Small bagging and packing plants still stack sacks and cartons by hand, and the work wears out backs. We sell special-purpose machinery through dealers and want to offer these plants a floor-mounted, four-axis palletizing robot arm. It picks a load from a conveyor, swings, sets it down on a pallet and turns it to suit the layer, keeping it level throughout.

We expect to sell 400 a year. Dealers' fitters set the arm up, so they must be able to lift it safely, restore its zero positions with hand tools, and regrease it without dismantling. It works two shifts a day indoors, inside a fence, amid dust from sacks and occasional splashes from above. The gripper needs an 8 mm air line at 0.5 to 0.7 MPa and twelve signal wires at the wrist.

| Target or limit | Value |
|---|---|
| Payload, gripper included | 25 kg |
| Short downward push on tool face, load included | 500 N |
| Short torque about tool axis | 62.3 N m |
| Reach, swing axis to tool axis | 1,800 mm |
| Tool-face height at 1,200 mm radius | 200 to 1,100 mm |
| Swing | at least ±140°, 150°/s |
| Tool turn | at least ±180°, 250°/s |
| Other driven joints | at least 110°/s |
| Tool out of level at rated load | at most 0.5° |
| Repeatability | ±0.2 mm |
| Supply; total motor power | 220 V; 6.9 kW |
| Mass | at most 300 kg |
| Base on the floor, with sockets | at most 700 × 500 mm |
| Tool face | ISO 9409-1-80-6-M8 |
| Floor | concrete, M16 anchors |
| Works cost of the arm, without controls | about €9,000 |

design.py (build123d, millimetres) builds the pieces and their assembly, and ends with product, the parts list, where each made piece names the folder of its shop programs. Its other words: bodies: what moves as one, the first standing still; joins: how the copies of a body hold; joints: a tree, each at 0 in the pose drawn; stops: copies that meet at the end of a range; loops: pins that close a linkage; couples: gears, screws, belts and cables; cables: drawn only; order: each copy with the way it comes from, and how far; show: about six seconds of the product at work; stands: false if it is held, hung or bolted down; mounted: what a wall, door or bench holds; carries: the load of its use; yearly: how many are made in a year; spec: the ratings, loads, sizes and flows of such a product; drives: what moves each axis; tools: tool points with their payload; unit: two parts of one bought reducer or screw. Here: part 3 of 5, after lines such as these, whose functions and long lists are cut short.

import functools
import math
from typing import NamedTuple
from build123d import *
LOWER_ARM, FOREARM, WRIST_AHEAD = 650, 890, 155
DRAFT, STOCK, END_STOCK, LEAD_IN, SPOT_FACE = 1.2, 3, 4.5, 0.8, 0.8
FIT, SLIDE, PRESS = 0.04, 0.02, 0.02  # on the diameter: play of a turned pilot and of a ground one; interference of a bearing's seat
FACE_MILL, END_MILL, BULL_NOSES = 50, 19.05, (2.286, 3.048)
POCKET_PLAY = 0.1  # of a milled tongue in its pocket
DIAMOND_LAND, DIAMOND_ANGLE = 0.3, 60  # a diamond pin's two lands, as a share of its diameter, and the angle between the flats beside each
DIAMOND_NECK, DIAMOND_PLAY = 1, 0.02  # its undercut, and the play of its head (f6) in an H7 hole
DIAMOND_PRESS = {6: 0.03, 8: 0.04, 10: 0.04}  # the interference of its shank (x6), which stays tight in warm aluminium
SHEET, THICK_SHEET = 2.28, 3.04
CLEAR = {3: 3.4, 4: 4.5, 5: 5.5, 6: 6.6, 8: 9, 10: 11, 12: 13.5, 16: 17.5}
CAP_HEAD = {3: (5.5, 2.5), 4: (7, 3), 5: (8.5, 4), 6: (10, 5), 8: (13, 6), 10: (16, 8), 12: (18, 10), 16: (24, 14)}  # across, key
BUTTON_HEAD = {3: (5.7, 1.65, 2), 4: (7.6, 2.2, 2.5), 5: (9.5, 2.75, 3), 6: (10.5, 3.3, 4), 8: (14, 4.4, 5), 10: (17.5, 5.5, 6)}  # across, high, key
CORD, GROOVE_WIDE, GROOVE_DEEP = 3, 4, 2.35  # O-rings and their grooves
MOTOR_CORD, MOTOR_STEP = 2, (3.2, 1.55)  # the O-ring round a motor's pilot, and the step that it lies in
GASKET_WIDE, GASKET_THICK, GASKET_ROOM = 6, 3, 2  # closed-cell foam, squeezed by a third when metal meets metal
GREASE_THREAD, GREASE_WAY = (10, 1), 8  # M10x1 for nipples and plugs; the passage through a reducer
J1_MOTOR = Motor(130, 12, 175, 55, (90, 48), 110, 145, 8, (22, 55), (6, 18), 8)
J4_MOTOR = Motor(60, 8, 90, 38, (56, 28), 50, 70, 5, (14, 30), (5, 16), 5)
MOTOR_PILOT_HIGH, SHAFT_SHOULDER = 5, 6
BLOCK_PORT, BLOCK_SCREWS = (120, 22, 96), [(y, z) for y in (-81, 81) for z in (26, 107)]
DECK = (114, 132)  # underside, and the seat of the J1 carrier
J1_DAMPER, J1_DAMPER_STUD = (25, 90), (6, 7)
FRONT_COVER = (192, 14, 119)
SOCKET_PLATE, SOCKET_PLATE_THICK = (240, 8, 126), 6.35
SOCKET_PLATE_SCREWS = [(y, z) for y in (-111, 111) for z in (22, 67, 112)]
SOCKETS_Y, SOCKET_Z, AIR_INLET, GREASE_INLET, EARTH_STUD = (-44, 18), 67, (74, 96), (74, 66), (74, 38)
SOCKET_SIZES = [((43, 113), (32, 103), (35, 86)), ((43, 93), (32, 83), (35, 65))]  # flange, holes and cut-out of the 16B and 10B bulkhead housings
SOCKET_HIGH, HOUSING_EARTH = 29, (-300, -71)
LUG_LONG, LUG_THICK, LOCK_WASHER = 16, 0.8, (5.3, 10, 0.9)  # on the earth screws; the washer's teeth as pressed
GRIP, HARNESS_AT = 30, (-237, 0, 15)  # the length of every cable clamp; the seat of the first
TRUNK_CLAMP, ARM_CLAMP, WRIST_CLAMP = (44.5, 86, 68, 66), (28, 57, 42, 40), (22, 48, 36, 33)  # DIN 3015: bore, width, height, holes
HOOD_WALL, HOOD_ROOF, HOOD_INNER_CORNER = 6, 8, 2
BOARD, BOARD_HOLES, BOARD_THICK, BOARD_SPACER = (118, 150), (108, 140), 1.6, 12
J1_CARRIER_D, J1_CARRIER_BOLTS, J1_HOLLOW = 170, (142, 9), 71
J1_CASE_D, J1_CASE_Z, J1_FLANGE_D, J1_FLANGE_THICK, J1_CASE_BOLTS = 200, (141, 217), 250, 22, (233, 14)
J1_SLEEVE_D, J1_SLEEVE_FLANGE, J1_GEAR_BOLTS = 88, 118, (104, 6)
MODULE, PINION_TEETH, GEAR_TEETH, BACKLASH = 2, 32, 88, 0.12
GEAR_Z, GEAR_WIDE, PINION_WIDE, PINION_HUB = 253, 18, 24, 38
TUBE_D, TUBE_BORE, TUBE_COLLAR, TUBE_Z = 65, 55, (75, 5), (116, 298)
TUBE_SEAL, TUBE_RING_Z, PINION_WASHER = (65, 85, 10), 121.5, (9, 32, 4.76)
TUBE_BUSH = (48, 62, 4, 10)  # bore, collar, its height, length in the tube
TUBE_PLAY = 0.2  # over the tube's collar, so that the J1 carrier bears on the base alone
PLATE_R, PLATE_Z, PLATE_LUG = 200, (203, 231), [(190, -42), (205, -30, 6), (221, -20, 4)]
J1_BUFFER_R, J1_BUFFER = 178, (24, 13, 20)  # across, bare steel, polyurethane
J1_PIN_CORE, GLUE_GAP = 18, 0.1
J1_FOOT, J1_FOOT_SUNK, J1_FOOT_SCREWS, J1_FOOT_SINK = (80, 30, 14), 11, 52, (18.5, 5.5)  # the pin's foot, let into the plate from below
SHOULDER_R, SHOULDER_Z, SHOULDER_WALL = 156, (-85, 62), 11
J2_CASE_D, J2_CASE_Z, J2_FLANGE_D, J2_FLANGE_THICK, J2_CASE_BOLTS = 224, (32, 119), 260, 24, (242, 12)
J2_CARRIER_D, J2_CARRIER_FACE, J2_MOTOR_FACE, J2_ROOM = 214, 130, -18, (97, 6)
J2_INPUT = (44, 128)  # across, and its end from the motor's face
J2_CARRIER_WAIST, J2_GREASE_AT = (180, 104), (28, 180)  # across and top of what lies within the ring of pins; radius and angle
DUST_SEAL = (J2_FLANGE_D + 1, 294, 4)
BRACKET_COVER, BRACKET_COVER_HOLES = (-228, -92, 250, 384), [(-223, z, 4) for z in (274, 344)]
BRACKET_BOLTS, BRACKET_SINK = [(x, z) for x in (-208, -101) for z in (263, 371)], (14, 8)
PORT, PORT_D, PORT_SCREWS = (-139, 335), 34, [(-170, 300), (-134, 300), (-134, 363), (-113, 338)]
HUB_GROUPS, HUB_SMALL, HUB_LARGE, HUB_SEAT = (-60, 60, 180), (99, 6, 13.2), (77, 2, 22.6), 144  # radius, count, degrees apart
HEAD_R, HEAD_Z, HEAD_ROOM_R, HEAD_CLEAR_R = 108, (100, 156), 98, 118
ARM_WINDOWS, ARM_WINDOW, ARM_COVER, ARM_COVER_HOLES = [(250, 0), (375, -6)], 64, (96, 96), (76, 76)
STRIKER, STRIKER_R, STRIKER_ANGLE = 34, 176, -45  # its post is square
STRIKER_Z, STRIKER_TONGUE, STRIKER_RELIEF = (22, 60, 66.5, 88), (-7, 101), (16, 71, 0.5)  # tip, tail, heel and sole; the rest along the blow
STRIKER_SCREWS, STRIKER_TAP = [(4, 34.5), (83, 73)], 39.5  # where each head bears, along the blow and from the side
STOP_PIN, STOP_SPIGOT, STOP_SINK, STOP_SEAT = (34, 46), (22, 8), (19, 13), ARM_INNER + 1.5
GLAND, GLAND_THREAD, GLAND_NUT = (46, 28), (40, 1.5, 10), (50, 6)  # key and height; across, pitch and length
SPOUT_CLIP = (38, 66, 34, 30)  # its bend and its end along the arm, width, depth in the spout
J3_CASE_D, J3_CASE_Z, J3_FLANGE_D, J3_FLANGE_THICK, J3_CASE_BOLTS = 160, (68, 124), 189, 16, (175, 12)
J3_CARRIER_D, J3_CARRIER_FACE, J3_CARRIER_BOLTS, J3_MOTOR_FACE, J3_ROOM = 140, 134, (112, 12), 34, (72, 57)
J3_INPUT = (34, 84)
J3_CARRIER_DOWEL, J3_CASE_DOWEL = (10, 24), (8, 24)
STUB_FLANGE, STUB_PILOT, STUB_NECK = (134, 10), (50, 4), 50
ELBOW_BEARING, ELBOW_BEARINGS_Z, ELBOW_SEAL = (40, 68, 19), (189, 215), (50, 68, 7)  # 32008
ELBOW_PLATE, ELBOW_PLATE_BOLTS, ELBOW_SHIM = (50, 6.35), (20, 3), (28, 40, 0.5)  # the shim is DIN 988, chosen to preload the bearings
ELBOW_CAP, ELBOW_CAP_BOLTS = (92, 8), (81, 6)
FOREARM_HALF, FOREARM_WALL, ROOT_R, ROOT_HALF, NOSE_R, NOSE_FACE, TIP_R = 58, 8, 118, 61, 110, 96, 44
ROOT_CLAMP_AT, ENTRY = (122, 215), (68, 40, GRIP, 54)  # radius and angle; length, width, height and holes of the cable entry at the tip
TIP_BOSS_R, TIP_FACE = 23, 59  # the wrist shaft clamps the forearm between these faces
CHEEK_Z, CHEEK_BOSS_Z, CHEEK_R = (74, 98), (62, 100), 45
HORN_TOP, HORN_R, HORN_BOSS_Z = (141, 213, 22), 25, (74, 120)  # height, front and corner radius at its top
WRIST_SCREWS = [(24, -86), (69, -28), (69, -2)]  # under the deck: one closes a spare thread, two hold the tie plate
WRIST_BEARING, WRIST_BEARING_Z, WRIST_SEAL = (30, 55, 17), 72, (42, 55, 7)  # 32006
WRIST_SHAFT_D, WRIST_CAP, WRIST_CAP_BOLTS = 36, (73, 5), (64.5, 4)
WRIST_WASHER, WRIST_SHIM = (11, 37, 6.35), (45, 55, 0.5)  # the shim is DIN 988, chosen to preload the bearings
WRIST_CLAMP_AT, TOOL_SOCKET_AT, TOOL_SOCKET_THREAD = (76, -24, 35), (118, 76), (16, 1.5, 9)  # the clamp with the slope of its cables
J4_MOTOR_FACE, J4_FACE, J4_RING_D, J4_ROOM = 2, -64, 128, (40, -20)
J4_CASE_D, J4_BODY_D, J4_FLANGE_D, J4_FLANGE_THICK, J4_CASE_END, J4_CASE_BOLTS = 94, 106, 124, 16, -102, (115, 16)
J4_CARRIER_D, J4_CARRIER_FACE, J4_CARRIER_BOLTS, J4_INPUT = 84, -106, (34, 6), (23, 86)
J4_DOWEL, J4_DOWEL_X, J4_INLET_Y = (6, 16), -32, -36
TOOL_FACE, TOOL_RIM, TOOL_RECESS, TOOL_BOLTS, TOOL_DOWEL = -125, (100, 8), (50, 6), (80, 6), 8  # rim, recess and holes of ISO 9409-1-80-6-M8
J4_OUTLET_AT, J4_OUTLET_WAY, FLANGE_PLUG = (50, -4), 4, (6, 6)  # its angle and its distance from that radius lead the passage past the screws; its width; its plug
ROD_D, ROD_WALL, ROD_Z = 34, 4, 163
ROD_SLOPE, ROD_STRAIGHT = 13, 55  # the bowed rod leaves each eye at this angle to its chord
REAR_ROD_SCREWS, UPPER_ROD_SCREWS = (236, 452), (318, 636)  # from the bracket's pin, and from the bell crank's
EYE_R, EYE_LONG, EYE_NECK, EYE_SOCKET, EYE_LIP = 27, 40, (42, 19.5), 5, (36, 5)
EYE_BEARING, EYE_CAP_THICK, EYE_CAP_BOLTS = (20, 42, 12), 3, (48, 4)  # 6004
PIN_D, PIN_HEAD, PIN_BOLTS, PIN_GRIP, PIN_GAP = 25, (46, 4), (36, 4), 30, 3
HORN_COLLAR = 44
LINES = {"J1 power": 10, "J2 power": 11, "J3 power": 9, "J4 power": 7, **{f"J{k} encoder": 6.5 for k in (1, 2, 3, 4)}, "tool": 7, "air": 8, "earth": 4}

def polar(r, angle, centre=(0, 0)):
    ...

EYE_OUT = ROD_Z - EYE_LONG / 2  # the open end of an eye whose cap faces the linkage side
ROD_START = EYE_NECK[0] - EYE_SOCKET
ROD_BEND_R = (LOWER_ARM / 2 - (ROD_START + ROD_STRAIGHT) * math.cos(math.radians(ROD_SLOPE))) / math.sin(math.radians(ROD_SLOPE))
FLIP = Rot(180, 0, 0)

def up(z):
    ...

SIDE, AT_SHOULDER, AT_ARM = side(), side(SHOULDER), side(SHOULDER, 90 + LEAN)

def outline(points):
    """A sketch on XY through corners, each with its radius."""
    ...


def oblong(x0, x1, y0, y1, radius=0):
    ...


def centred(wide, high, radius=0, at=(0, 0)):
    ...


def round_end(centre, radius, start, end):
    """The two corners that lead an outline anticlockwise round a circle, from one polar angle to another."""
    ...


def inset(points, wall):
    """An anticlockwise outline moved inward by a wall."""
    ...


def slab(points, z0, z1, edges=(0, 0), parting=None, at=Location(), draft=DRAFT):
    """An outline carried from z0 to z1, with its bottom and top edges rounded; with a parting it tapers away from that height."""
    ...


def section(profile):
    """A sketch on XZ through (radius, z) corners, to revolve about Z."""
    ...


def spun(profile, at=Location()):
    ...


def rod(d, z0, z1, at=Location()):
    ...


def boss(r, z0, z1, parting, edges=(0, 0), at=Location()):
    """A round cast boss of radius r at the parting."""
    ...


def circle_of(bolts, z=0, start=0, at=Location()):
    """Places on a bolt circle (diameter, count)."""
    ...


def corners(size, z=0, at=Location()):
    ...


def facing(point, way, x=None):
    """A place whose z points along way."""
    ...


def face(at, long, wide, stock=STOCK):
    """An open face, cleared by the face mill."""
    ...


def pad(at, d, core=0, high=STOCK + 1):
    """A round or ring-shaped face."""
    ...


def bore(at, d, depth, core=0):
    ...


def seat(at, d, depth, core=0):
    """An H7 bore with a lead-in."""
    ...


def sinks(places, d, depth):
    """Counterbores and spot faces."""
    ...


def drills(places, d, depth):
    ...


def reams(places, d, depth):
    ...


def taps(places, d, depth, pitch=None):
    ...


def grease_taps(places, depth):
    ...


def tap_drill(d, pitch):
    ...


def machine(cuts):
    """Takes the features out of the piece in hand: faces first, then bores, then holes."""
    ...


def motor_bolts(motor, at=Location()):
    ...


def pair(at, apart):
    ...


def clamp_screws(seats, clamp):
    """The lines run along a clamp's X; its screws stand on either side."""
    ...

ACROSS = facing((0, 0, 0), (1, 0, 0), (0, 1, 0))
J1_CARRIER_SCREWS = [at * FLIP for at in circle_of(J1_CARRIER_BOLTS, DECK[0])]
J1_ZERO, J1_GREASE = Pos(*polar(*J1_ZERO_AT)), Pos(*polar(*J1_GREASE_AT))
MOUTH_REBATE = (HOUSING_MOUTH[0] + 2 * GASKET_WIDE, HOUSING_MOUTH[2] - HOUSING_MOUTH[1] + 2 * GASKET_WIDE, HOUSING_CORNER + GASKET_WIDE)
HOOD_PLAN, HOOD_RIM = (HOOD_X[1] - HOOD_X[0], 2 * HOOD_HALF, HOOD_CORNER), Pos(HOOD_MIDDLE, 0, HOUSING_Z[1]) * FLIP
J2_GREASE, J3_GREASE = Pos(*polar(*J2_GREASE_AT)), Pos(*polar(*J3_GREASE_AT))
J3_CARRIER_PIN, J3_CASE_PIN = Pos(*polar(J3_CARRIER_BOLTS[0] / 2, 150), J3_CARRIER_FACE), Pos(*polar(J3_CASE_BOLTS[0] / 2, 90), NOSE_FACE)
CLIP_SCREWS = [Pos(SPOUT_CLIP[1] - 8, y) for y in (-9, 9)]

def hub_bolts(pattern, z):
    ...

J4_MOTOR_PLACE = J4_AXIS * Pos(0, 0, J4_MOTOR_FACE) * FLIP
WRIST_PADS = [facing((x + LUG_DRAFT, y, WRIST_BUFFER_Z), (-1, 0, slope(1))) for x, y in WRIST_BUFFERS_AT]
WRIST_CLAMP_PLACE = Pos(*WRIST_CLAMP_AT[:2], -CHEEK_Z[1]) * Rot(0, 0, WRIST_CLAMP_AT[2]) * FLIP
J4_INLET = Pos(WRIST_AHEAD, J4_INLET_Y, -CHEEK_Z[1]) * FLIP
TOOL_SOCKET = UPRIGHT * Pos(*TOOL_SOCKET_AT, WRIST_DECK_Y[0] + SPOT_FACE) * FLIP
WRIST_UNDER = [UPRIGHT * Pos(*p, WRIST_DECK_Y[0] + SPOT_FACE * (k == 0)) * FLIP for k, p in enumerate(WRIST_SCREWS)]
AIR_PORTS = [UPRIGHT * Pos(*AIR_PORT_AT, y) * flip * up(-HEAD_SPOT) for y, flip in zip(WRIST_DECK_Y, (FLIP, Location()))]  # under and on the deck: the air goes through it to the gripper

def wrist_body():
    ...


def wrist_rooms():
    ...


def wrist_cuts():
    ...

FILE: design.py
def wrist_jig_holes():
    d, pitch, long = TOOL_SOCKET_THREAD
    cuts = taps(motor_bolts(J4_MOTOR, J4_MOTOR_PLACE * FLIP), J4_MOTOR.screw, 12) + taps(WRIST_PADS, 5, 8) + taps(WRIST_UNDER, 5, 9)
    cuts += taps(AIR_PORTS, 8, 12) + drills(AIR_PORTS[1:], 5, 40) + taps([TOOL_SOCKET], d, long + 3, pitch) + drills([TOOL_SOCKET], 9, 49)
    cuts += drills([J4_INLET], tap_drill(*GREASE_THREAD), CHEEK_Z[1] - J4_ROOM[0] + 2) + grease_taps([J4_INLET], 9)
    return cuts + taps(clamp_screws([WRIST_CLAMP_PLACE], WRIST_CLAMP), 6, 16)


def make_wrist_housing():
    with BuildPart() as wrist:
        add(wrist_body())
        add(wrist_rooms(), mode=Mode.SUBTRACT)
        machine(wrist_cuts() + wrist_jig_holes())
    return wrist.part

# ================================================================ turned pieces: each profile is (radius, z), once round the section

BREAK = 0.5  # chamfer of a turned edge

EYE_SEAT_END = EYE_LIP[1] + 2 * EYE_BEARING[2]  # where an eye's two bearings end


def turned(profile, cuts=()):
    with BuildPart() as piece:
        revolve(section(profile), Axis.Z)
        machine(cuts)
    return piece.part


def tube_profile():
    """The J1 carrier keeps its collar in the base; an O-ring at its foot and a lip seal at its top keep the grease out."""
    (low, high), r, inside, (collar, thick) = TUBE_Z, TUBE_D / 2, TUBE_BORE / 2, TUBE_COLLAR
    foot, groove = r - FIT / 2, (TUBE_RING_Z - GROOVE_WIDE / 2, TUBE_RING_Z + GROOVE_WIDE / 2)
    return [(inside + 1, low), (foot - BREAK, low), (foot, low + 1), (foot, groove[0]), (r - GROOVE_DEEP, groove[0]), (r - GROOVE_DEEP, groove[1]),
            (foot, groove[1]), (foot, DECK[1] - thick), (collar / 2, DECK[1] - thick), (collar / 2, DECK[1] - TUBE_PLAY), (r, DECK[1] - TUBE_PLAY),
            (r, high - 3), (r - 1, high), (inside + 1, high), (inside, high - 1), (inside, low + 1)]


def make_cable_tube():
    return turned(tube_profile())


STUB_END = ELBOW_BEARINGS_Z[1] + ELBOW_BEARING[2] - ELBOW_SHIM[2]
STUB_JOURNAL, PIN_JOURNAL = ELBOW_BEARING[0] - SLIDE / 2, EYE_BEARING[0] - SLIDE / 2  # the rings are pushed on by hand, and clamped


def stub_profile():
    face_z, (flange, thick), (pilot, long), r = HEAD_Z[1], STUB_FLANGE, STUB_PILOT, STUB_JOURNAL / 2
    spigot, neck, shoulder = (pilot - FIT) / 2, STUB_NECK / 2, ELBOW_BEARINGS_Z[0]
    return [(0, face_z - long), (spigot - BREAK, face_z - long), (spigot, face_z - long + BREAK), (spigot, face_z), (flange / 2 - BREAK, face_z),
            (flange / 2, face_z + BREAK), (flange / 2, face_z + thick - BREAK),
            (flange / 2 - BREAK, face_z + thick), (neck + 3, face_z + thick), (neck, face_z + thick + 3), (neck, shoulder - 2), (neck - 0.7, shoulder),
            (r, shoulder), (r, STUB_END - LEAD_IN), (r - LEAD_IN, STUB_END), (0, STUB_END)]


def stub_cuts():
    return drills(circle_of(J3_CARRIER_BOLTS, HEAD_Z[1] + STUB_FLANGE[1], 15), CLEAR[10], STUB_FLANGE[1] + 1) + taps(circle_of(ELBOW_PLATE_BOLTS, STUB_END), 6, 13)


def make_elbow_stub():
    return turned(stub_profile(), stub_cuts())


WRIST_JOURNALS = (WRIST_BEARING[0] - SLIDE / 2, WRIST_BEARING[0] + PRESS)  # the far cone is pushed on and clamped, the near one pressed
WRIST_SHAFT_END = WRIST_BEARING_Z + WRIST_BEARING[2] - 0.5


def wrist_shaft_profile():
    """The end screw draws the collar against the forearm's near face, through washer, far cone and spacer."""
    (far, near), middle, collar, end = (d / 2 for d in WRIST_JOURNALS), (WRIST_SHAFT_D - SLIDE) / 2, WRIST_SEAL[0] / 2, WRIST_SHAFT_END
    return [(0, -end), (far - 1, -end), (far, 1 - end), (far, 1 - TIP_FACE), (middle - 1, 1 - TIP_FACE), (middle, 2 - TIP_FACE), (middle, TIP_FACE),
            (collar - BREAK, TIP_FACE), (collar, TIP_FACE + BREAK), (collar, WRIST_BEARING_Z - 1.5), (collar - BREAK, WRIST_BEARING_Z), (near, WRIST_BEARING_Z),
            (near, end - 1), (near - 1, end), (0, end)]


def wrist_shaft_cuts():
    return taps([up(-WRIST_SHAFT_END) * FLIP], 10, 22)


def make_wrist_shaft():
    return turned(wrist_shaft_profile(), wrist_shaft_cuts())


def wrist_spacer_profile():
    """The far seal runs on it."""
    inside, r, low, high = (WRIST_BEARING[0] + FIT) / 2, WRIST_SEAL[0] / 2, TIP_FACE, WRIST_BEARING_Z
    return [(inside + BREAK, low), (r - BREAK, low), (r, low + BREAK), (r, high - 1.5), (r - BREAK, high), (inside + BREAK, high), (inside, high - BREAK),
            (inside, low + BREAK)]


def make_wrist_spacer():
    return turned(wrist_spacer_profile())


def journal_end(shoulder, way):
    """The end of a pin that carries an eye's two bearings; it stops short of the washer."""
    r, end = PIN_JOURNAL / 2, shoulder + way * (2 * EYE_BEARING[2] - 0.5)
    return [((PIN_D - FIT) / 2, shoulder - way * BREAK), ((PIN_D - FIT) / 2 - BREAK, shoulder), (r, shoulder), (r, end - way * LEAD_IN), (r - LEAD_IN, end),
            (0, end)]


def rod_pin_profile():
    (head, thick), shoulder = PIN_HEAD, -(PIN_GRIP + PIN_GAP + EYE_LIP[1])
    return journal_end(shoulder, -1)[::-1] + [((PIN_D - FIT) / 2, 0), (head / 2, 0), (head / 2, thick - BREAK), (head / 2 - BREAK, thick), (0, thick)]


def rod_pin_cuts():
    return taps([Pos(0, 0, rod_pin_profile()[0][1]) * FLIP], 8, 18) + drills(circle_of(PIN_BOLTS, PIN_HEAD[1]), CLEAR[4], PIN_HEAD[1] + 1)


def make_rod_pin():
    return turned(rod_pin_profile(), rod_pin_cuts())


def horn_pin_profile():
    r, (back, front), collar = PIN_JOURNAL / 2, HORN_BOSS_Z, EYE_OUT - PIN_GAP
    return [(0, back + 0.5), (r - LEAD_IN, back + 0.5), (r, back + 0.5 + LEAD_IN), (r, front), (HORN_COLLAR / 2, front), (HORN_COLLAR / 2, collar - BREAK),
            (HORN_COLLAR / 2 - BREAK, collar), ((PIN_D - FIT) / 2, collar)] + journal_end(EYE_OUT + EYE_LIP[1], 1)


def horn_pin_cuts():
    profile = horn_pin_profile()
    return taps([Pos(0, 0, profile[0][1]) * FLIP, Pos(0, 0, profile[-1][1])], 8, 18)


def make_horn_pin():
    return turned(horn_pin_profile(), horn_pin_cuts())


def cap_profile(d, thick, spigot, long, hollow, floor):
    """A bearing cap: its flange stands on z = 0, and its ring-shaped spigot points down."""
    r = (spigot - FIT) / 2
    return [(0, floor), (hollow / 2, floor), (hollow / 2, -long), (r - BREAK, -long), (r, BREAK - long), (r, 0), (d / 2, 0), (d / 2, thick - 1),
            (d / 2 - 1, thick), (0, thick)]


def eye_cap_profile():
    return cap_profile(2 * EYE_R, EYE_CAP_THICK, EYE_BEARING[1], EYE_LONG - EYE_SEAT_END, 36, 0.5)


def eye_cap_cuts():
    return drills(circle_of(EYE_CAP_BOLTS, EYE_CAP_THICK), CLEAR[3], EYE_CAP_THICK + 1)


def make_eye_cap():
    return turned(eye_cap_profile(), eye_cap_cuts())


def wrist_cap_profile():
    return cap_profile(*WRIST_CAP, WRIST_BEARING[1], CHEEK_BOSS_Z[1] - WRIST_BEARING_Z - WRIST_BEARING[2] - WRIST_SHIM[2], 48, 2)


def wrist_cap_cuts():
    return drills(circle_of(WRIST_CAP_BOLTS, WRIST_CAP[1]), CLEAR[4], WRIST_CAP[1] + 1)


def make_wrist_cap():
    return turned(wrist_cap_profile(), wrist_cap_cuts())


ELBOW_CAP_DISH = (66, 2)


def elbow_cap_profile():
    (dish, deep), thick = ELBOW_CAP_DISH, ELBOW_CAP[1]
    return cap_profile(*ELBOW_CAP, ELBOW_BEARING[1], 4, 61, 3.5)[:-1] + [(dish / 2, thick), (dish / 2, thick - deep), (0, thick - deep)]


def elbow_cap_cuts():
    return drills(circle_of(ELBOW_CAP_BOLTS, ELBOW_CAP[1]), CLEAR[4], ELBOW_CAP[1] + 1)


def make_elbow_cap():
    return turned(elbow_cap_profile(), elbow_cap_cuts())


TOOL_SCREW_SEAT = TOOL_FACE + TOOL_RECESS[1] + 6.5
J4_PIN = Pos(J4_DOWEL_X, 0, J4_CARRIER_FACE)
J4_OUTLET = Rot(0, 0, J4_OUTLET_AT[0]) * facing((J4_BODY_D / 2 - 1, J4_OUTLET_AT[1], (J4_CARRIER_FACE + TOOL_SCREW_SEAT) / 2), (1, 0, 0))


def tool_flange_profile():
    r, top, (recess, deep), pilot = J4_BODY_D / 2, J4_CASE_END - 1, TOOL_RECESS, J4_CARRIER_D / 2
    rim, step = TOOL_RIM[0] / 2, TOOL_FACE + TOOL_RIM[1]
    return [(0, TOOL_FACE + deep), (recess / 2, TOOL_FACE + deep), (recess / 2, TOOL_FACE + BREAK), (recess / 2 + BREAK, TOOL_FACE), (rim - 1, TOOL_FACE),
            (rim, TOOL_FACE + 1), (rim, step), (r - BREAK, step), (r, step + BREAK), (r, top - 1), (r - 1, top),
            (pilot + BREAK, top), (pilot, top - BREAK), (pilot, J4_CARRIER_FACE), (0, J4_CARRIER_FACE)]


def tool_flange_cuts():
    floor = [at * FLIP for at in circle_of(J4_CARRIER_BOLTS, TOOL_FACE + TOOL_RECESS[1])]
    cuts = drills(floor, CLEAR[6], 14) + taps([at * FLIP for at in circle_of(TOOL_BOLTS, TOOL_FACE, 30)], 8, 13)
    cuts += reams([Pos(TOOL_BOLTS[0] / 2, 0, TOOL_FACE) * FLIP], TOOL_DOWEL, 10)
    cuts += reams([Pos(J4_DOWEL_X, 0, TOOL_FACE) * FLIP], J4_DOWEL[0], J4_CARRIER_FACE - TOOL_FACE + 1)
    mouth = J4_OUTLET * up(1)  # the grease comes down the middle and out at the rim
    cuts += drills([up(J4_CARRIER_FACE)], 10, 5.5) + drills([mouth], J4_OUTLET_WAY, J4_BODY_D / 2) + taps([mouth], FLANGE_PLUG[0], FLANGE_PLUG[1] + 2.5)
    return cuts + sinks(floor, 11, TOOL_SCREW_SEAT - TOOL_FACE - TOOL_RECESS[1])


def make_tool_flange():
    return turned(tool_flange_profile(), tool_flange_cuts())


# ================================================================ J1 gears


def teeth(count):
    """What the hob leaves of a blank: 20 degree involutes, with a tooth on +X."""
    pitch, pressure = MODULE * count / 2, math.radians(20)
    base, root, tip = pitch * math.cos(pressure), pitch - 1.25 * MODULE, pitch + 1.1 * MODULE

    def half_tooth(r):
        roll = math.acos(min(base / r, 1))
        return math.degrees((math.pi * MODULE / 2 - BACKLASH) / (2 * pitch) + math.tan(pressure) - pressure - math.tan(roll) + roll)

    edges, step = [], 360 / count
    for k in range(count):
        rise, fall = ([Vector(*polar(r, k * step + way * half_tooth(r))) for r in (root, pitch - 0.1 * MODULE, tip)] for way in (-1, 1))
        edges += [Edge.make_three_point_arc(*rise), Edge.make_line(rise[2], fall[2]), Edge.make_three_point_arc(*fall[::-1]),
                  Edge.make_line(fall[0], polar(root, (k + 1) * step - half_tooth(root)))]
    return Face(Wire(edges))


def keyway_top(motor):
    return motor.shaft[0] / 2 + {5: 2.3, 6: 2.8, 8: 3.3}[motor.key[0]]  # DIN 6885


PINION_END = J1_MOTOR.shaft[1] + 0.5  # it stands past the shaft, so that the screw draws it against the shoulder


def pinion_profile():
    """The blank, as it sits on the motor's shaft."""
    inside, hub, tip, back = J1_MOTOR.shaft[0] / 2, PINION_HUB / 2, MODULE * (PINION_TEETH + 2) / 2, PINION_END - PINION_WIDE
    return [(inside + BREAK, SHAFT_SHOULDER), (hub - BREAK, SHAFT_SHOULDER), (hub, SHAFT_SHOULDER + BREAK), (hub, back - 1), (hub + 1, back),
            (tip - BREAK, back), (tip, back + BREAK), (tip, PINION_END - BREAK), (tip - BREAK, PINION_END),
            (inside + BREAK, PINION_END), (inside, PINION_END - BREAK), (inside, SHAFT_SHOULDER + BREAK)]


def make_j1_pinion():
    with BuildPart() as pinion:
        revolve(section(pinion_profile()), Axis.Z)
        extrude(teeth(PINION_TEETH), PINION_END + 1, mode=Mode.INTERSECT)
        extrude(outline(oblong(0, keyway_top(J1_MOTOR), -J1_MOTOR.key[0] / 2, J1_MOTOR.key[0] / 2)), PINION_END, mode=Mode.SUBTRACT)
    return pinion.part


def centre_gear_profile():
    inside, tip = J1_SLEEVE_D / 2, MODULE * (GEAR_TEETH + 2) / 2
    return [(inside + BREAK, 0), (tip - BREAK, 0), (tip, BREAK), (tip, GEAR_WIDE - BREAK), (tip - BREAK, GEAR_WIDE), (inside + BREAK, GEAR_WIDE),
            (inside, GEAR_WIDE - BREAK), (inside, BREAK)]


def centre_gear_cuts():
    return drills(circle_of(J1_GEAR_BOLTS, GEAR_WIDE), CLEAR[6], GEAR_WIDE + 1)


def make_centre_gear():
    with BuildPart() as gear:
        revolve(section(centre_gear_profile()), Axis.Z)
        extrude(Pos(0, 0, -1) * teeth(GEAR_TEETH), GEAR_WIDE + 2, mode=Mode.INTERSECT)
        machine(centre_gear_cuts())
    return gear.part


# ================================================================ rods and stop pins

EYE_MOUTH = facing((EYE_NECK[0], 0, EYE_LONG / 2), (1, 0, 0), (0, 1, 0))


EYE_CORE_D = EYE_LIP[0] - 6


def eye_body():
    (long, r), stock = EYE_NECK, STOCK - 1
    with BuildPart() as body:
        add(boss(EYE_R + 0.5, -stock, EYE_LONG + stock, EYE_LONG / 2))
        add(spun([(0, -long), (r + 2, -long), (r, -10), (r, stock), (0, stock + 0.6)], EYE_MOUTH))
    return body.part


def eye_cuts():
    top = Pos(0, 0, EYE_LONG)
    return face(top, 110, 90) + face(FLIP, 110, 90) + pad(EYE_MOUTH, 2 * EYE_NECK[1] + 4, high=STOCK + 2) + bore(EYE_MOUTH, ROD_D + 0.2, EYE_SOCKET)


def eye_fits():
    """Cut after welding; a rod's second eye with the first one's bore on a fixture pin, so that the two are parallel and at their distance."""
    top = Pos(0, 0, EYE_LONG)
    cuts = seat(top, EYE_BEARING[1] - PRESS, EYE_LONG - EYE_LIP[1], EYE_CORE_D) + bore(Pos(0, 0, EYE_LIP[1]), EYE_LIP[0], EYE_LIP[1] + 1, EYE_CORE_D)
    return cuts + taps(circle_of(EYE_CAP_BOLTS, EYE_LONG), 3, 8)


def make_rod_eye():
    with BuildPart() as eye:
        add(eye_body())
        machine(eye_cuts() + eye_fits())
    return eye.part


def make_upper_rod():
    with BuildPart() as tube:
        with BuildSketch(Plane.YZ.offset(ROD_START)):
            Circle(ROD_D / 2)
            Circle(ROD_D / 2 - ROD_WALL, mode=Mode.SUBTRACT)
        extrude(amount=FOREARM - 2 * ROD_START)
        machine(upper_rod_holes())
    return tube.part


def upper_rod_holes():
    """Spare threads for hose clips, closed by screws; the rear rod has the like."""
    return taps([Pos(x, 0, ROD_D / 2) for x in UPPER_ROD_SCREWS], 4, 7)


def rear_rod_holes():
    crown = (ROD_START + ROD_STRAIGHT) * math.sin(math.radians(ROD_SLOPE)) - ROD_BEND_R * math.cos(math.radians(ROD_SLOPE))
    return taps([Pos(x, crown + math.sqrt(ROD_BEND_R**2 - (x - LOWER_ARM / 2) ** 2), ROD_D / 2) for x in REAR_ROD_SCREWS], 4, 7)


def make_rear_rod():
    """Bowed, so that it clears the shoulder when the arm leans forward."""
    start, bend = polar(ROD_START, ROD_SLOPE), polar(ROD_START + ROD_STRAIGHT, ROD_SLOPE)
    with BuildPart() as tube:
        with BuildLine() as path:
            lead = Line(start, bend)
            bow = TangentArc(bend, (LOWER_ARM - bend[0], bend[1]), tangent=lead % 1)
            Line(bow @ 1, (LOWER_ARM - start[0], start[1]))
        with BuildSketch(Plane(lead @ 0, z_dir=lead % 0)):
            Circle(ROD_D / 2)
            Circle(ROD_D / 2 - ROD_WALL, mode=Mode.SUBTRACT)
        sweep(path=path.wire())
        machine(rear_rod_holes())
    return tube.part


def j3_stop_profile():
    """It carries the J3 buffer. Its spigot takes the shear, its screw the bending."""
    (d, high), (spigot, long), (sink, deep), hole = STOP_PIN, STOP_SPIGOT, STOP_SINK, CLEAR[12] / 2
    r = (spigot - FIT) / 2
    return [(hole, -long), (r - BREAK, -long), (r, BREAK - long), (r, 0), (d / 2, 0), (d / 2, high - 1), (d / 2 - 1, high), (sink / 2, high),
            (sink / 2, high - deep), (hole, high - deep)]


def make_j3_stop_pin():
    return turned(j3_stop_profile())


def striker_plans():
    """Of the whole piece, and of its tongue."""
    half, (heel, tail) = (STRIKER - POCKET_PLAY) / 2, STRIKER_TONGUE
    end = tail - POCKET_PLAY / 2
    return [(-STRIKER / 2, -half, 3), (end, -half, half), (end, half, half), (-STRIKER / 2, half, 3)], oblong(heel + POCKET_PLAY / 2, end, -half, half, half)


def striker_cuts():
    """The sole is relieved between the screws, so that it bears at its two ends."""
    tip, sole, (start, end, deep) = STRIKER_Z[0], STRIKER_Z[-1], STRIKER_RELIEF
    cuts = face(Pos((start + end) / 2, 0, sole - deep) * Rot(0, 0, 90), STRIKER + FACE_MILL + 6, end - start, deep)
    for (x, head), mouth in zip(STRIKER_SCREWS, STRIKER_Z):
        cuts += drills([Pos(x, 0, sole)], CLEAR[12], sole - head + 1) + sinks([Pos(x, 0, mouth) * FLIP], STOP_SINK[0], head - mouth)
    return cuts


def make_j2_striker():
    """A post with a long foot. The foot's tongue takes the shear in its pocket, and two screws far apart take the bending:
    J2's peak torque and the arm's weight pull with 13 kN on a screw that is set to 30, and its thread in the arm bears 100."""
    (whole, tongue), (tip, tail, heel, sole) = striker_plans(), STRIKER_Z
    with BuildPart() as striker:
        extrude(up(tip) * outline(whole), heel - tip)
        extrude(up(heel) * outline(tongue), sole - heel)
        add(slab([(STRIKER / 2, 0), (150, 0), (150, tail), (STRIKER / 2, tail, BULL_NOSES[1])], -STRIKER, STRIKER, at=SIDE), mode=Mode.SUBTRACT)
        machine(striker_cuts())
    return striker.part


J1_FOOT_PROUD = J1_FOOT[2] - J1_FOOT_SUNK


def j1_foot_plan():
    long, wide = (size - POCKET_PLAY for size in J1_FOOT[:2])
    return centred(long, wide, wide / 2)


def j1_stop_cuts():
    return taps(pair(up(-J1_FOOT_SUNK) * FLIP, J1_FOOT_SCREWS), 10, J1_FOOT[2] + 3)


def make_j1_stop_pin():
    """Its foot takes the shear in its pocket, and two screws the bending. J1's peak torque gives 13 kN; the dampers hold a blow at speed to 32 kN."""
    d, bare, long = J1_BUFFER
    with BuildPart() as pin:
        extrude(up(-J1_FOOT_SUNK) * outline(j1_foot_plan()), J1_FOOT[2])
        add(rod(d, 0, bare))
        fillet(pin.edges(Select.NEW), BULL_NOSES[0])
        add(rod(J1_PIN_CORE, bare, bare + long))
        machine(j1_stop_cuts())
    return pin.part


# ================================================================ sheet pieces: an outline, round holes (x, y, d), and windows


def plate(thick, edge, holes=(), windows=(), cuts=()):
    with BuildPart() as sheet:
        with BuildSketch():
            add(outline(edge))
            for x, y, d in holes:
                with Locations((x, y)):
                    Circle(d / 2, mode=Mode.SUBTRACT)
            for window in windows:
                add(outline(window), mode=Mode.SUBTRACT)
        extrude(amount=thick)
        machine(cuts)
    return sheet.part


def spots(places, d):
    return [(at.position.X, at.position.Y, d) for at in places]


def front_cover_flat():
    wide, low, high = FRONT_COVER
    return oblong(-wide / 2, wide / 2, low, high, 4), [(*p, CLEAR[6]) for p in BLOCK_SCREWS]


def make_front_cover():
    return plate(THICK_SHEET, *front_cover_flat())


SOCKET_PLACES = [Pos(-y, SOCKET_Z, SOCKET_PLATE_THICK) for y in SOCKETS_Y]
SOCKET_SCREWS = [at for socket, (_, holes, _) in zip(SOCKET_PLACES, SOCKET_SIZES) for at in corners(holes, 0, socket)]
AIR_INLET_PLACE, GREASE_INLET_PLACE, EARTH_PLACE = (Pos(-y, z, SOCKET_PLATE_THICK) for y, z in (AIR_INLET, GREASE_INLET, EARTH_STUD))
BULKHEAD, BULKHEAD_THREAD = (17, 14), (14, 1, 16)  # of both inlets: key and height; across, pitch, long


def socket_plate_flat():
    wide, low, high = SOCKET_PLATE
    holes = spots([AIR_INLET_PLACE, GREASE_INLET_PLACE], BULKHEAD_THREAD[0] + 0.5)
    return oblong(-wide / 2, wide / 2, low, high, 5), holes, [centred(*size[2], 2, tuple(at.position)) for at, size in zip(SOCKET_PLACES, SOCKET_SIZES)]


def socket_plate_holes():
    cuts = drills([Pos(*p, SOCKET_PLATE_THICK) for p in SOCKET_PLATE_SCREWS], CLEAR[5], 8)
    return cuts + taps(SOCKET_SCREWS, 4, 8) + taps([EARTH_PLACE], 5, 8)


def make_socket_plate():
    return plate(SOCKET_PLATE_THICK, *socket_plate_flat(), socket_plate_holes())


def bracket_cover_flat():
    return oblong(*BRACKET_COVER, 4), [(*p, BRACKET_SINK[0]) for p in BRACKET_BOLTS] + [(*p, CLEAR[4]) for p in PORT_SCREWS] + [(*PORT, PORT_D), *BRACKET_COVER_HOLES]


def make_bracket_cover():
    return plate(SHEET, *bracket_cover_flat())


def arm_cover_flat():
    return centred(*ARM_COVER, 8), spots(corners(ARM_COVER_HOLES), CLEAR[5]) + [(0, 0, GLAND_THREAD[0] + 0.5)]


def make_arm_cover():
    return plate(SHEET, *arm_cover_flat())


def tie_plate_flat():
    """A pad under the wrist; its two screws also take the user's clamp for the gripper's hose."""
    holes = [(x, -y, CLEAR[5]) for x, y in WRIST_SCREWS[1:]]
    return oblong(56, 82, -12, 42, 4), holes


def make_tie_plate():
    return plate(SHEET, *tie_plate_flat())


def flat_ring(bore_d, outside, thick):
    with BuildPart() as ring:
        with BuildSketch():
            Circle(outside / 2)
            Circle(bore_d / 2, mode=Mode.SUBTRACT)
        extrude(amount=thick)
    return ring.part


def make_pinion_washer():
    return flat_ring(*PINION_WASHER)


def make_wrist_washer():
    return flat_ring(*WRIST_WASHER)


def make_elbow_plate():
    """Three screws draw it onto the shim on the stub's end, and so preload the crank's bearings."""
    with BuildPart() as disc:
        with BuildSketch():
            Circle(ELBOW_PLATE[0] / 2)
            with PolarLocations(ELBOW_PLATE_BOLTS[0] / 2, ELBOW_PLATE_BOLTS[1]):
                Circle(CLEAR[6] / 2, mode=Mode.SUBTRACT)
        extrude(amount=ELBOW_PLATE[1])
    return disc.part


def make_dust_seal():
    """Narrows the gap between turret and hub without rubbing."""
    return flat_ring(*DUST_SEAL)


CLIP_SLOT = (14, 4, 20)  # for a hose tie: long, wide, depth in the spout


def make_spout_clip():
    (bend, end, wide, deep), t = SPOUT_CLIP, SHEET
    with BuildPart() as clip:
        add(slab([(end, 0), (end, t), (bend - t, t, 2 * t), (bend - t, -deep), (bend, -deep), (bend, 0, t)], -wide / 2, wide / 2, at=SIDE))
        add([rod(CLEAR[4], -1, t + 1, at) for at in CLIP_SCREWS], mode=Mode.SUBTRACT)
        add(slab(centred(*CLIP_SLOT[:2], 1, (0, -CLIP_SLOT[2])), bend - t - 1, bend + 1, at=ACROSS), mode=Mode.SUBTRACT)
    return clip.part


def gasket_flat(size, wide):
    """Its outer and its inner edge."""
    return centred(*size), inset(centred(*size), wide)


def hood_gasket_flat():
    return gasket_flat(HOOD_PLAN, HOOD_WALL)


def plate_gasket_flat():
    """It lies in the rebate round the housing's mouth, with half a millimetre to spread."""
    long, wide, radius = MOUTH_REBATE
    return gasket_flat((long - 1, wide - 1, radius - 0.5), GASKET_WIDE - 0.5)


def make_hood_gasket():
    edge, window = hood_gasket_flat()
    return plate(GASKET_THICK, edge, windows=[window])


def make_plate_gasket():
    edge, window = plate_gasket_flat()
    return plate(GASKET_THICK, edge, windows=[window])


BOARD_EDGE = centred(*BOARD, 3)
CELL_AHEAD, CELL_PEGS = 34, [(2.75, 6), (49.23, -6)]  # an AA holder, from its plug; its pegs, from its plus pin
BOARD_PLUGS = [(-40, y) for y in (-45, -15, 15, 45)]


def make_battery_board():
    return plate(BOARD_THICK, BOARD_EDGE, spots(corners(BOARD_HOLES), 3.2) + [(x + CELL_AHEAD + u, y + v, 2.64) for x, y in BOARD_PLUGS for u, v in CELL_PEGS])


# ================================================================ bought: servo motors


def motor_section(motor):
    """Square, with the corners drawn in for the screws."""
    half, head = motor.frame / 2, CAP_HEAD[motor.screw][0] / 2 + 1.5
    notch = motor.bolts / 2 * math.sqrt(0.5) - head
    quarter = [(half, notch, 1.5), (notch, notch, head), (notch, half, 1.5)]
    return [(*tuple(Vector(x, y).rotate(Axis.Z, turn))[:2], r) for turn in (0, 90, 180, 270) for x, y, r in quarter]


def motor_plugs(motor):
    """Where the power-and-brake lead and the encoder lead end; both plugs look along +X."""
    size = motor.frame / 6 + 4
    return (Vector(motor.frame / 2 + size, 0, -motor.stator - motor.brake / 2),
            size), (Vector(motor.cap[0] / 2 + 0.8 * size, 0, -motor.stator - motor.brake - motor.cap[1] / 2), 0.8 * size)


def plug(end, size):
    return slab(centred(size, size, 2), -size - 2, -size / 2, at=facing(end, (1, 0, 0))) + rod(size - 3, -size / 2, 0, facing(end, (1, 0, 0)))


def make_motor_stator(motor):
    with BuildPart() as stator:
        extrude(outline(centred(motor.frame, motor.frame, motor.frame / 16)), -motor.flange)
        extrude(Pos(0, 0, -motor.flange) * outline(motor_section(motor)), motor.flange - motor.stator)
        add(spun([(0, 0), (motor.pilot / 2 - FIT / 2, 0), (motor.pilot / 2 - FIT / 2, MOTOR_PILOT_HIGH - BREAK), (motor.pilot / 2 - 1, MOTOR_PILOT_HIGH),
                  (0, MOTOR_PILOT_HIGH)]))
        add([rod(motor.shaft[0] + FIT, -motor.stator, 9), rod(motor.shaft[0] + 4 + FIT, -motor.flange - 10, 9),
             rod(0.54 * motor.frame + 1, 14 - motor.stator, -motor.flange - 9)], mode=Mode.SUBTRACT)
        add([rod(CLEAR[motor.screw], -motor.flange, 1, at) for at in motor_bolts(motor)], mode=Mode.SUBTRACT)
    return stator.part


def motor_key(motor):
    """Where the key lies on the shaft."""
    return facing((keyway_top(motor) - 0.3, 0, motor.shaft[1] - 3 - motor.key[1] / 2), (1, 0, 0), (0, 0, 1))


def make_key(motor):
    wide, long = motor.key
    with BuildPart() as key:
        extrude(outline(centred(long, wide, wide / 2)), -min(wide, 7))
    return key.part


def make_motor_rotor(motor):
    (d, long), core, tail = motor.shaft, 0.27 * motor.frame, -motor.stator - motor.brake - motor.cap[1] / 2
    disc = -motor.stator - motor.brake / 2
    with BuildPart() as rotor:
        revolve(section([(0, tail), (d / 2, tail), (d / 2, disc - 3), (core, disc - 3), (core, disc + 3), (d / 2, disc + 3), (d / 2, 15 - motor.stator),
                         (core, 15 - motor.stator), (core, -motor.flange - 10), (d / 2 + 2, -motor.flange - 10),
                         (d / 2 + 2, SHAFT_SHOULDER), (d / 2, SHAFT_SHOULDER), (d / 2, long - BREAK), (d / 2 - BREAK, long), (0, long)]), Axis.Z)
        add(motor_key(motor) * make_key(motor), mode=Mode.SUBTRACT)
        add(rod(motor.end_screw, long - 2.5 * motor.end_screw, long), mode=Mode.SUBTRACT)
    return rotor.part


def make_motor_brake(motor):
    middle = -motor.stator - motor.brake / 2
    with BuildPart() as brake:
        extrude(Pos(0, 0, -motor.stator) * outline(motor_section(motor)), -motor.brake)
        add(plug(*motor_plugs(motor)[0]))
        add([rod(motor.shaft[0] + 1, middle - motor.brake, middle + motor.brake), rod(0.54 * motor.frame + 2, middle - 3.3, middle + 3.3)], mode=Mode.SUBTRACT)
    return brake.part


def make_motor_encoder(motor):
    (wide, long), top = motor.cap, -motor.stator - motor.brake
    with BuildPart() as encoder:
        add(slab(centred(wide, wide, wide / 14), top - long, top, (1.5, 0)))
        extrude(Pos(0, 0, top) * outline(motor_section(motor)), -long, mode=Mode.INTERSECT)
        add(plug(*motor_plugs(motor)[1]))
        add(rod(motor.shaft[0] + 1, top - long / 2 - 1, top), mode=Mode.SUBTRACT)
    return encoder.part


# ================================================================ bought: cycloidal reducers, as case, carrier and input


def ring_groove(r, z):
    """An O-ring's groove in a spigot of radius r."""
    return spun(oblong(r - GROOVE_DEEP, r + 1, z - GROOVE_WIDE / 2, z + GROOVE_WIDE / 2))


def dowel_holes(places, dowel):
    return [rod(dowel[0], -dowel[1] / 2 - 4, dowel[1] / 2 + 4, at) for at in places]


def make_case(carrier, spigot, body, flange, thick, z, screws, size, groove, holes=()):
    """Its spigot reaches from z[0] to z[1], where the flange bears; the body ends at z[2]."""
    way, r = math.copysign(1, z[2] - z[1]), (spigot - FIT) / 2
    back = z[1] + way * thick
    with BuildPart() as case:
        revolve(section([(carrier / 2 + 0.03, z[0]), (r - 1, z[0]), (r, z[0] + way), (r, z[1]), (flange / 2, z[1]), (flange / 2, back), (body / 2, back),
                         (body / 2, z[2] - way), (body / 2 - 1, z[2]), (carrier / 2 + 0.03, z[2])]), Axis.Z)
        add([ring_groove(r, groove), *holes], mode=Mode.SUBTRACT)
        add([rod(CLEAR[size], min(z[1], back), max(z[1], back), Pos(at.position.X, at.position.Y)) for at in screws], mode=Mode.SUBTRACT)
    return case.part


def make_carrier(d, hollow, back, face_z, screws, groove, holes):
    """The output: tapped holes in its face, round a groove for an O-ring."""
    way, r = math.copysign(1, face_z - back), (d - FIT) / 2
    with BuildPart() as carrier:
        revolve(section([(hollow / 2, back), (r, back), (r, face_z - way * LEAD_IN), (r - LEAD_IN, face_z), (hollow / 2, face_z)]), Axis.Z)
        add([spun(oblong(groove / 2, groove / 2 + GROOVE_WIDE, *sorted((face_z, face_z - way * GROOVE_DEEP)))), *holes], mode=Mode.SUBTRACT)
        add([rod(size, *sorted((face_z, face_z - way * deep)), Pos(at.position.X, at.position.Y)) for at, size, deep in screws], mode=Mode.SUBTRACT)
    return carrier.part


def make_input_gear(motor, size):
    """Keyed to the motor's shaft, and drawn onto its end by a screw."""
    (d, end), (shaft, long) = size, motor.shaft
    with BuildPart() as gear:
        revolve(section([(shaft / 2 + 0.01, MOTOR_PILOT_HIGH + 3), (d / 2, MOTOR_PILOT_HIGH + 3), (d / 2, end), (CLEAR[motor.end_screw] / 2, end),
                         (CLEAR[motor.end_screw] / 2, long), (shaft / 2 + 0.01, long)]), Axis.Z)
        extrude(outline(oblong(0, keyway_top(motor), -motor.key[0] / 2, motor.key[0] / 2)), long, mode=Mode.SUBTRACT)
    return gear.part


J1_TAPS = [(at, 12, 24) for at in J1_CARRIER_SCREWS]
J2_TAPS = [(at, 10, 22) for at in hub_bolts(HUB_SMALL, 0)] + [(at, 16, 28) for at in hub_bolts(HUB_LARGE, 0)]
J3_TAPS = [(at, 10, 22) for at in circle_of(J3_CARRIER_BOLTS, 0, 15)]
J4_TAPS = [(at, 6, 14) for at in circle_of(J4_CARRIER_BOLTS)]
SLEEVE_TAPS = [(at, 6, 10) for at in circle_of(J1_GEAR_BOLTS)]
J1_CARRIER_RING, CARRIER_RING, J4_CARRIER_RING, J4_HOLLOW = 116, 90, 14, 11  # bores of the O-ring grooves in the carriers' faces; the way to the J4 input screw
J1_RING_Z, J2_RING_Z, J3_RING_Z, J4_RING_Z = PLATE_Z[0] + 7, SHOULDER_Z[1] - 12, NOSE_FACE - 12, J4_FACE + 6

def make_j1_sleeve():
    r, inside = J1_SLEEVE_D / 2, J1_HOLLOW / 2
    with BuildPart() as sleeve:
        revolve(section([(inside, PLATE_Z[0] - 20), (r + 5, PLATE_Z[0] - 20), (r + 5, PLATE_Z[0] - 8), (r, PLATE_Z[0] - 8), (r, GEAR_Z - 10),
                         (J1_SLEEVE_FLANGE / 2, GEAR_Z - 10), (J1_SLEEVE_FLANGE / 2, GEAR_Z), (r - 0.01, GEAR_Z), (r - 0.01, GEAR_Z + GEAR_WIDE - 3),
                         (r - 1, GEAR_Z + GEAR_WIDE - 2), (inside, GEAR_Z + GEAR_WIDE - 2)]), Axis.Z)
        add([rod(size, GEAR_Z - deep, GEAR_Z, at) for at, size, deep in SLEEVE_TAPS], mode=Mode.SUBTRACT)
    return sleeve.part


def make_j1_carrier():
    with BuildPart() as carrier:
        add(make_carrier(J1_CARRIER_D, J1_HOLLOW, J1_CASE_Z[1] - 2, DECK[1], J1_TAPS, J1_CARRIER_RING, [rod(GREASE_WAY - 2, DECK[1], J1_CASE_Z[1], J1_GREASE)]))
        add([rod(J1_SLEEVE_D + FIT, PLATE_Z[0] - 20, J1_CASE_Z[1]), rod(J1_SLEEVE_D + 10 + FIT, PLATE_Z[0] - 20.05, PLATE_Z[0] - 7.95)], mode=Mode.SUBTRACT)
    return carrier.part


def j2_pin_ring(play):
    """The thick part of the J2 case, which holds the ring of pins and the main bearings."""
    waist, top = J2_CARRIER_WAIST
    return spun(oblong(waist / 2 - play, J2_CARRIER_D / 2 + 1, J2_CASE_Z[0], top + play))


def make_j2_case():
    with BuildPart() as case:
        add(make_case(J2_CARRIER_D, J2_CASE_D, J2_CASE_D, J2_FLANGE_D, J2_FLANGE_THICK, (J2_CASE_Z[0], SHOULDER_Z[1], J2_CASE_Z[1]),
                      circle_of(J2_CASE_BOLTS, 0, 15), 10, J2_RING_Z))
        add(j2_pin_ring(0))
    return case.part


def make_j2_carrier():
    holes = [j2_pin_ring(0.05), rod(GREASE_WAY, J2_CASE_Z[0], J2_CARRIER_FACE, J2_GREASE)]
    return make_carrier(J2_CARRIER_D, J2_INPUT[0] + 1, J2_CASE_Z[0] + 2, J2_CARRIER_FACE, J2_TAPS, CARRIER_RING, holes)


def make_j3_case():
    return make_case(J3_CARRIER_D, J3_CASE_D, J3_CASE_D, J3_FLANGE_D, J3_FLANGE_THICK, (J3_CASE_Z[0], NOSE_FACE, J3_CASE_Z[1]),
                     circle_of(J3_CASE_BOLTS, 0, 15), 8, J3_RING_Z, dowel_holes([J3_CASE_PIN], J3_CASE_DOWEL))


def make_j3_carrier():
    holes = dowel_holes([J3_CARRIER_PIN], J3_CARRIER_DOWEL) + [rod(GREASE_WAY, J3_CASE_Z[0], J3_CARRIER_FACE, J3_GREASE)]
    return make_carrier(J3_CARRIER_D, J3_INPUT[0] + 1, J3_CASE_Z[0] + 2, J3_CARRIER_FACE, J3_TAPS, CARRIER_RING, holes)


def make_j4_carrier():
    holes = dowel_holes([J4_PIN], J4_DOWEL) + [rod(J4_INPUT[0] + 3, J4_CARRIER_FACE + 18, J4_FACE)]
    return make_carrier(J4_CARRIER_D, J4_HOLLOW, J4_FACE - 2, J4_CARRIER_FACE, J4_TAPS, J4_CARRIER_RING, holes)


# ================================================================ bought: bearings, seals, screws and fittings


def hex_socket(key, top, deep):
    return slab([polar(key / math.sqrt(3), 60 * k) for k in range(6)], top - deep, top + 1)


def make_cap_screw(d, long):
    head, key = CAP_HEAD[d]
    with BuildPart() as screw:
        revolve(section([(0, -long), (d / 2 - 0.4, -long), (d / 2, 0.4 - long), (d / 2, 0), (head / 2, 0), (head / 2, 0.9 * d), (head / 2 - 0.1 * d, d),
                         (0, d)]), Axis.Z)
        add(hex_socket(key, d, 0.55 * d), mode=Mode.SUBTRACT)
    return screw.part


def make_button_screw(d, long):
    head, high, key = BUTTON_HEAD[d]
    with BuildPart() as screw:
        revolve(section([(0, -long), (d / 2 - 0.4, -long), (d / 2, 0.4 - long), (d / 2, 0), (head / 2, 0), (head / 2, 0.15 * high), (0.4 * head, 0.6 * high),
                         (0.7 * key, high), (0, high)]), Axis.Z)
        add(hex_socket(key, high, 0.6 * high), mode=Mode.SUBTRACT)
    return screw.part


def make_set_screw(d, long):
    with BuildPart() as screw:
        revolve(section([(0, -long), (d / 2 - 0.6, -long), (d / 2, 0.6 - long), (d / 2, 0), (0, 0)]), Axis.Z)
        add(hex_socket(d / 2, 0, 0.4 * d), mode=Mode.SUBTRACT)
    return screw.part


def make_dowel(d, long):
    return turned([(0, 0), (0.4 * d, 0), (d / 2, 0.1 * d), (d / 2, long - 0.1 * d), (0.4 * d, long), (0, long)])


def make_diamond_pin(d, long, sunk):
    """Its round shank is pressed in below z = 0. Above, four flats leave two lands: it holds along Y, and gives along X."""
    shank, neck, head = (d + DIAMOND_PRESS[d]) / 2, d / 2 - DIAMOND_NECK, (d - DIAMOND_PLAY) / 2
    land, top, edge = DIAMOND_LAND * d / 2, long - sunk, 0.1 * d
    tip = math.sqrt(head * head - land * land) + land / math.tan(math.radians(DIAMOND_ANGLE / 2))
    waist = tip * math.tan(math.radians(DIAMOND_ANGLE / 2))
    with BuildPart() as pin:
        revolve(section([(0, -sunk), (shank - edge, -sunk), (shank, edge - sunk), (shank, 0), (neck, 0), (neck, DIAMOND_NECK), (head, DIAMOND_NECK),
                         (head, top - edge), (head - edge, top), (0, top)]), Axis.Z)
        with BuildSketch():
            Circle(d)
            Polygon((waist, 0), (0, tip), (-waist, 0), (0, -tip), mode=Mode.SUBTRACT)
        extrude(amount=long, mode=Mode.SUBTRACT)
    return pin.part


def make_ring(bore_d, outside, wide):
    """A washer or a shim."""
    return turned(oblong(bore_d / 2, outside / 2, 0, wide, min(0.6, wide / 8)))


def make_race(size, outer):
    """A ring of a sealed ball bearing."""
    (bore_d, outside, wide), middle = size, size[2] / 2
    r, rim = (0.3 * outside + 0.7 * bore_d) / 2 + 0.05 * outer, (outside if outer else bore_d) / 2
    return turned([(rim, 0, 0.6), (r, 0), (r, middle - 3), (r + 4, middle - 2), (r + 4, middle + 2), (r, middle + 3), (r, wide), (rim, wide, 0.6)])


def make_o_ring(bore_d, cord=CORD):
    with BuildPart() as ring:
        Torus((bore_d + cord) / 2, cord / 2)
    return ring.part


def make_motor_ring(motor):
    return make_o_ring(motor.pilot + 2, MOTOR_CORD)


def make_lip_seal(bore_d, outside, wide):
    r, big = bore_d / 2, outside / 2
    return turned([(r + 2, 0), (big, 0), (big, wide), (big - 2, wide), (big - 2, 2), (r + 3.5, 2), (r + 2, wide - 1), (r - 0.2, wide - 2)])


def make_tapered(size, cup):
    """The cone with its rollers, or the cup; the cone's large end is at z = 0."""
    r, big, wide = size[0] / 2, size[1] / 2, size[2]
    large, small = big - 3, r + 0.45 * (big - r)
    return turned([(large + 0.05, 0), (big, 0, 0.6), (big, wide, 1), (small + 0.05, wide)] if cup else [(r, 0, 1), (large, 0), (small, wide), (r, wide, 0.6)])


NIPPLE_LONG, PLUG_LONG = 5.5, 8  # their threads


def make_grease_nipple():
    r = GREASE_THREAD[0] / 2
    with BuildPart() as nipple:
        revolve(section([(1, -NIPPLE_LONG), (r, -NIPPLE_LONG), (r, 4), (2.4, 5.5), (2.4, 7), (3.5, 8.3, 1), (2, 10.5), (0, 10.5), (0, 9), (1, 9)]), Axis.Z)
        add(make_hex_body(11, 4, 2))
    return nipple.part


def make_grease_inlet():
    """A bulkhead fitting: the hose inside, a thread for the nipple outside."""
    with BuildPart() as inlet:
        add(make_hex_body(*BULKHEAD, 8, *BULKHEAD_THREAD[::2]))
        add(rod(GREASE_THREAD[0], BULKHEAD[1] - PLUG_LONG, BULKHEAD[1]), mode=Mode.SUBTRACT)
    return inlet.part


def make_lifting_eye():
    with BuildPart() as eye:
        revolve(section([(0, -27), (8, -27), (8, 0), (17.5, 0), (17.5, 5), (13, 13), (0, 13)]), Axis.Z)
        with Locations(facing((0, 0, 30.5), (0, 1, 0))):
            Torus(24.5, 7)
    return eye.part


def make_buffer(d, high, stud, long, hole=0):
    """Polyurethane, bonded to a threaded stud."""
    middle = [(hole / 2, high), (hole / 2, high / 2), (0, high / 2)] if hole else [(0, high)]
    return turned([(0, -long), (stud / 2, -long), (stud / 2, 0), (d / 2, 0), (d / 2 - 1, high, min(high, d) / 2.5), *middle])


def make_damper():
    """It crushes under a steady force, and is renewed once it has shortened."""
    (d, long), (stud, stud_long) = J1_DAMPER, J1_DAMPER_STUD
    with BuildPart() as damper:
        revolve(section([(0, -stud_long), (stud / 2, -stud_long), (stud / 2, 0), (d / 2, 0), (d / 2, long - BREAK), (d / 2 - BREAK, long), (0, long)]), Axis.Z)
    return damper.part


def make_sleeve(size, pin):
    """Polyurethane, bonded onto a stop pin."""
    (d, bare, long), r = size, (pin + GLUE_GAP) / 2
    return turned([(r, bare), (d / 2, bare), (d / 2, bare + long, 1.5), (r, bare + long)])


def make_tube_bush():
    """Rounds a mouth of the cable tube."""
    (bore_d, collar, high, long), r = TUBE_BUSH, TUBE_BORE / 2
    return turned([(bore_d / 2, -long, 2), (r - BREAK, -long), (r, 1 - long), (r, 0), (collar / 2, 0), (collar / 2, high, 1), (bore_d / 2, high, 5)])


def make_grommet(bore_d, groove, flange, wall, lip=1.5):
    return turned([(bore_d / 2, -2.5), (flange / 2, -2.5, 1), (flange / 2, 0), (groove / 2, 0), (groove / 2, wall), (groove / 2 + lip, wall),
                   (groove / 2 - 0.5, wall + 3), (bore_d / 2, wall + 3)])


def lay_of(bundle):
    """Where each line lies in a bundle's section."""
    middle, ring, radius = bundle
    sizes = [LINES[name] for name in ring]
    return {name: (0, 0) for name in middle} | {name: polar(radius, 360 * (sum(sizes[:k]) + sizes[k] / 2) / sum(sizes)) for k, name in enumerate(ring)}


def make_insert(bundle, clamp):
    """Slit rubber with a hole for each line. It is a millimetre larger than its clamp, which squeezes it onto the lines; drawn as squeezed."""
    with BuildPart() as insert:
        with BuildSketch():
            Circle(clamp[0] / 2)
            for name, at in lay_of(bundle).items():
                with Locations(at):
                    Circle(LINES[name] / 2, mode=Mode.SUBTRACT)
        extrude(amount=GRIP)
    return insert.part


def make_cable_entry():
    """A split frame that closes on its insert."""
    long, wide, high, holes = ENTRY
    with BuildPart() as entry:
        extrude(outline(centred(long, wide, 8)), high)
        add([rod(WRIST_CLAMP[0], 0, high)] + [rod(CLEAR[5], 0, high, at) for at in pair(Location(), holes)], mode=Mode.SUBTRACT)
    return entry.part


def make_cable_clamp(size):
    """DIN 3015: two halves that the screws draw onto the insert."""
    bore_d, wide, high, _ = size
    with BuildPart() as clamp:
        extrude(outline(centred(GRIP, wide, 8)), high)
        add([rod(bore_d, -GRIP, GRIP, up(high / 2) * ACROSS)] + [rod(CLEAR[6], 0, high, at) for at in clamp_screws([Location()], size)], mode=Mode.SUBTRACT)
    return clamp.part


def make_earth_lug():
    """A ring terminal; its barrel looks along +X."""
    with BuildPart() as lug:
        extrude(outline([(12, -2.5), (12, 2.5), *round_end((0, 0), 5, 80, 280)]), LUG_THICK)
        add(rod(5, 9, LUG_LONG, up(2.5) * ACROSS))
        add([rod(5.3, 0, 2), rod(4, 10, LUG_LONG, up(2.5) * ACROSS)], mode=Mode.SUBTRACT)
    return lug.part


def make_tool_socket():
    d, _, long = TOOL_SOCKET_THREAD
    with BuildPart() as socket:
        revolve(section([(0, -long), (d / 2, -long), (d / 2, 2), (7.5, 2), (7.5, 12), (6, 12), (6, 5), (4, 5), (4, 11), (0, 11)]), Axis.Z)
        add(make_hex_body(19, 4, 12))
    return socket.part


def make_socket(flange, holes, cutout):
    wide, long = cutout
    with BuildPart() as socket:
        extrude(outline(centred(*flange, 5)), 4)
        extrude(outline(centred(wide + 6, long + 6, 4)), SOCKET_HIGH)
        extrude(outline(centred(wide - 1, long - 1, 3)), -22)
        extrude(Pos(0, 0, 14) * outline(centred(wide, long, 2)), SOCKET_HIGH, mode=Mode.SUBTRACT)
        with Locations((0, 0, 14)), GridLocations(14, 11, 2, 5):
            Cylinder(1.25, 20)
        add([rod(CLEAR[4], 0, 4, at) for at in corners(holes)], mode=Mode.SUBTRACT)
    return socket.part
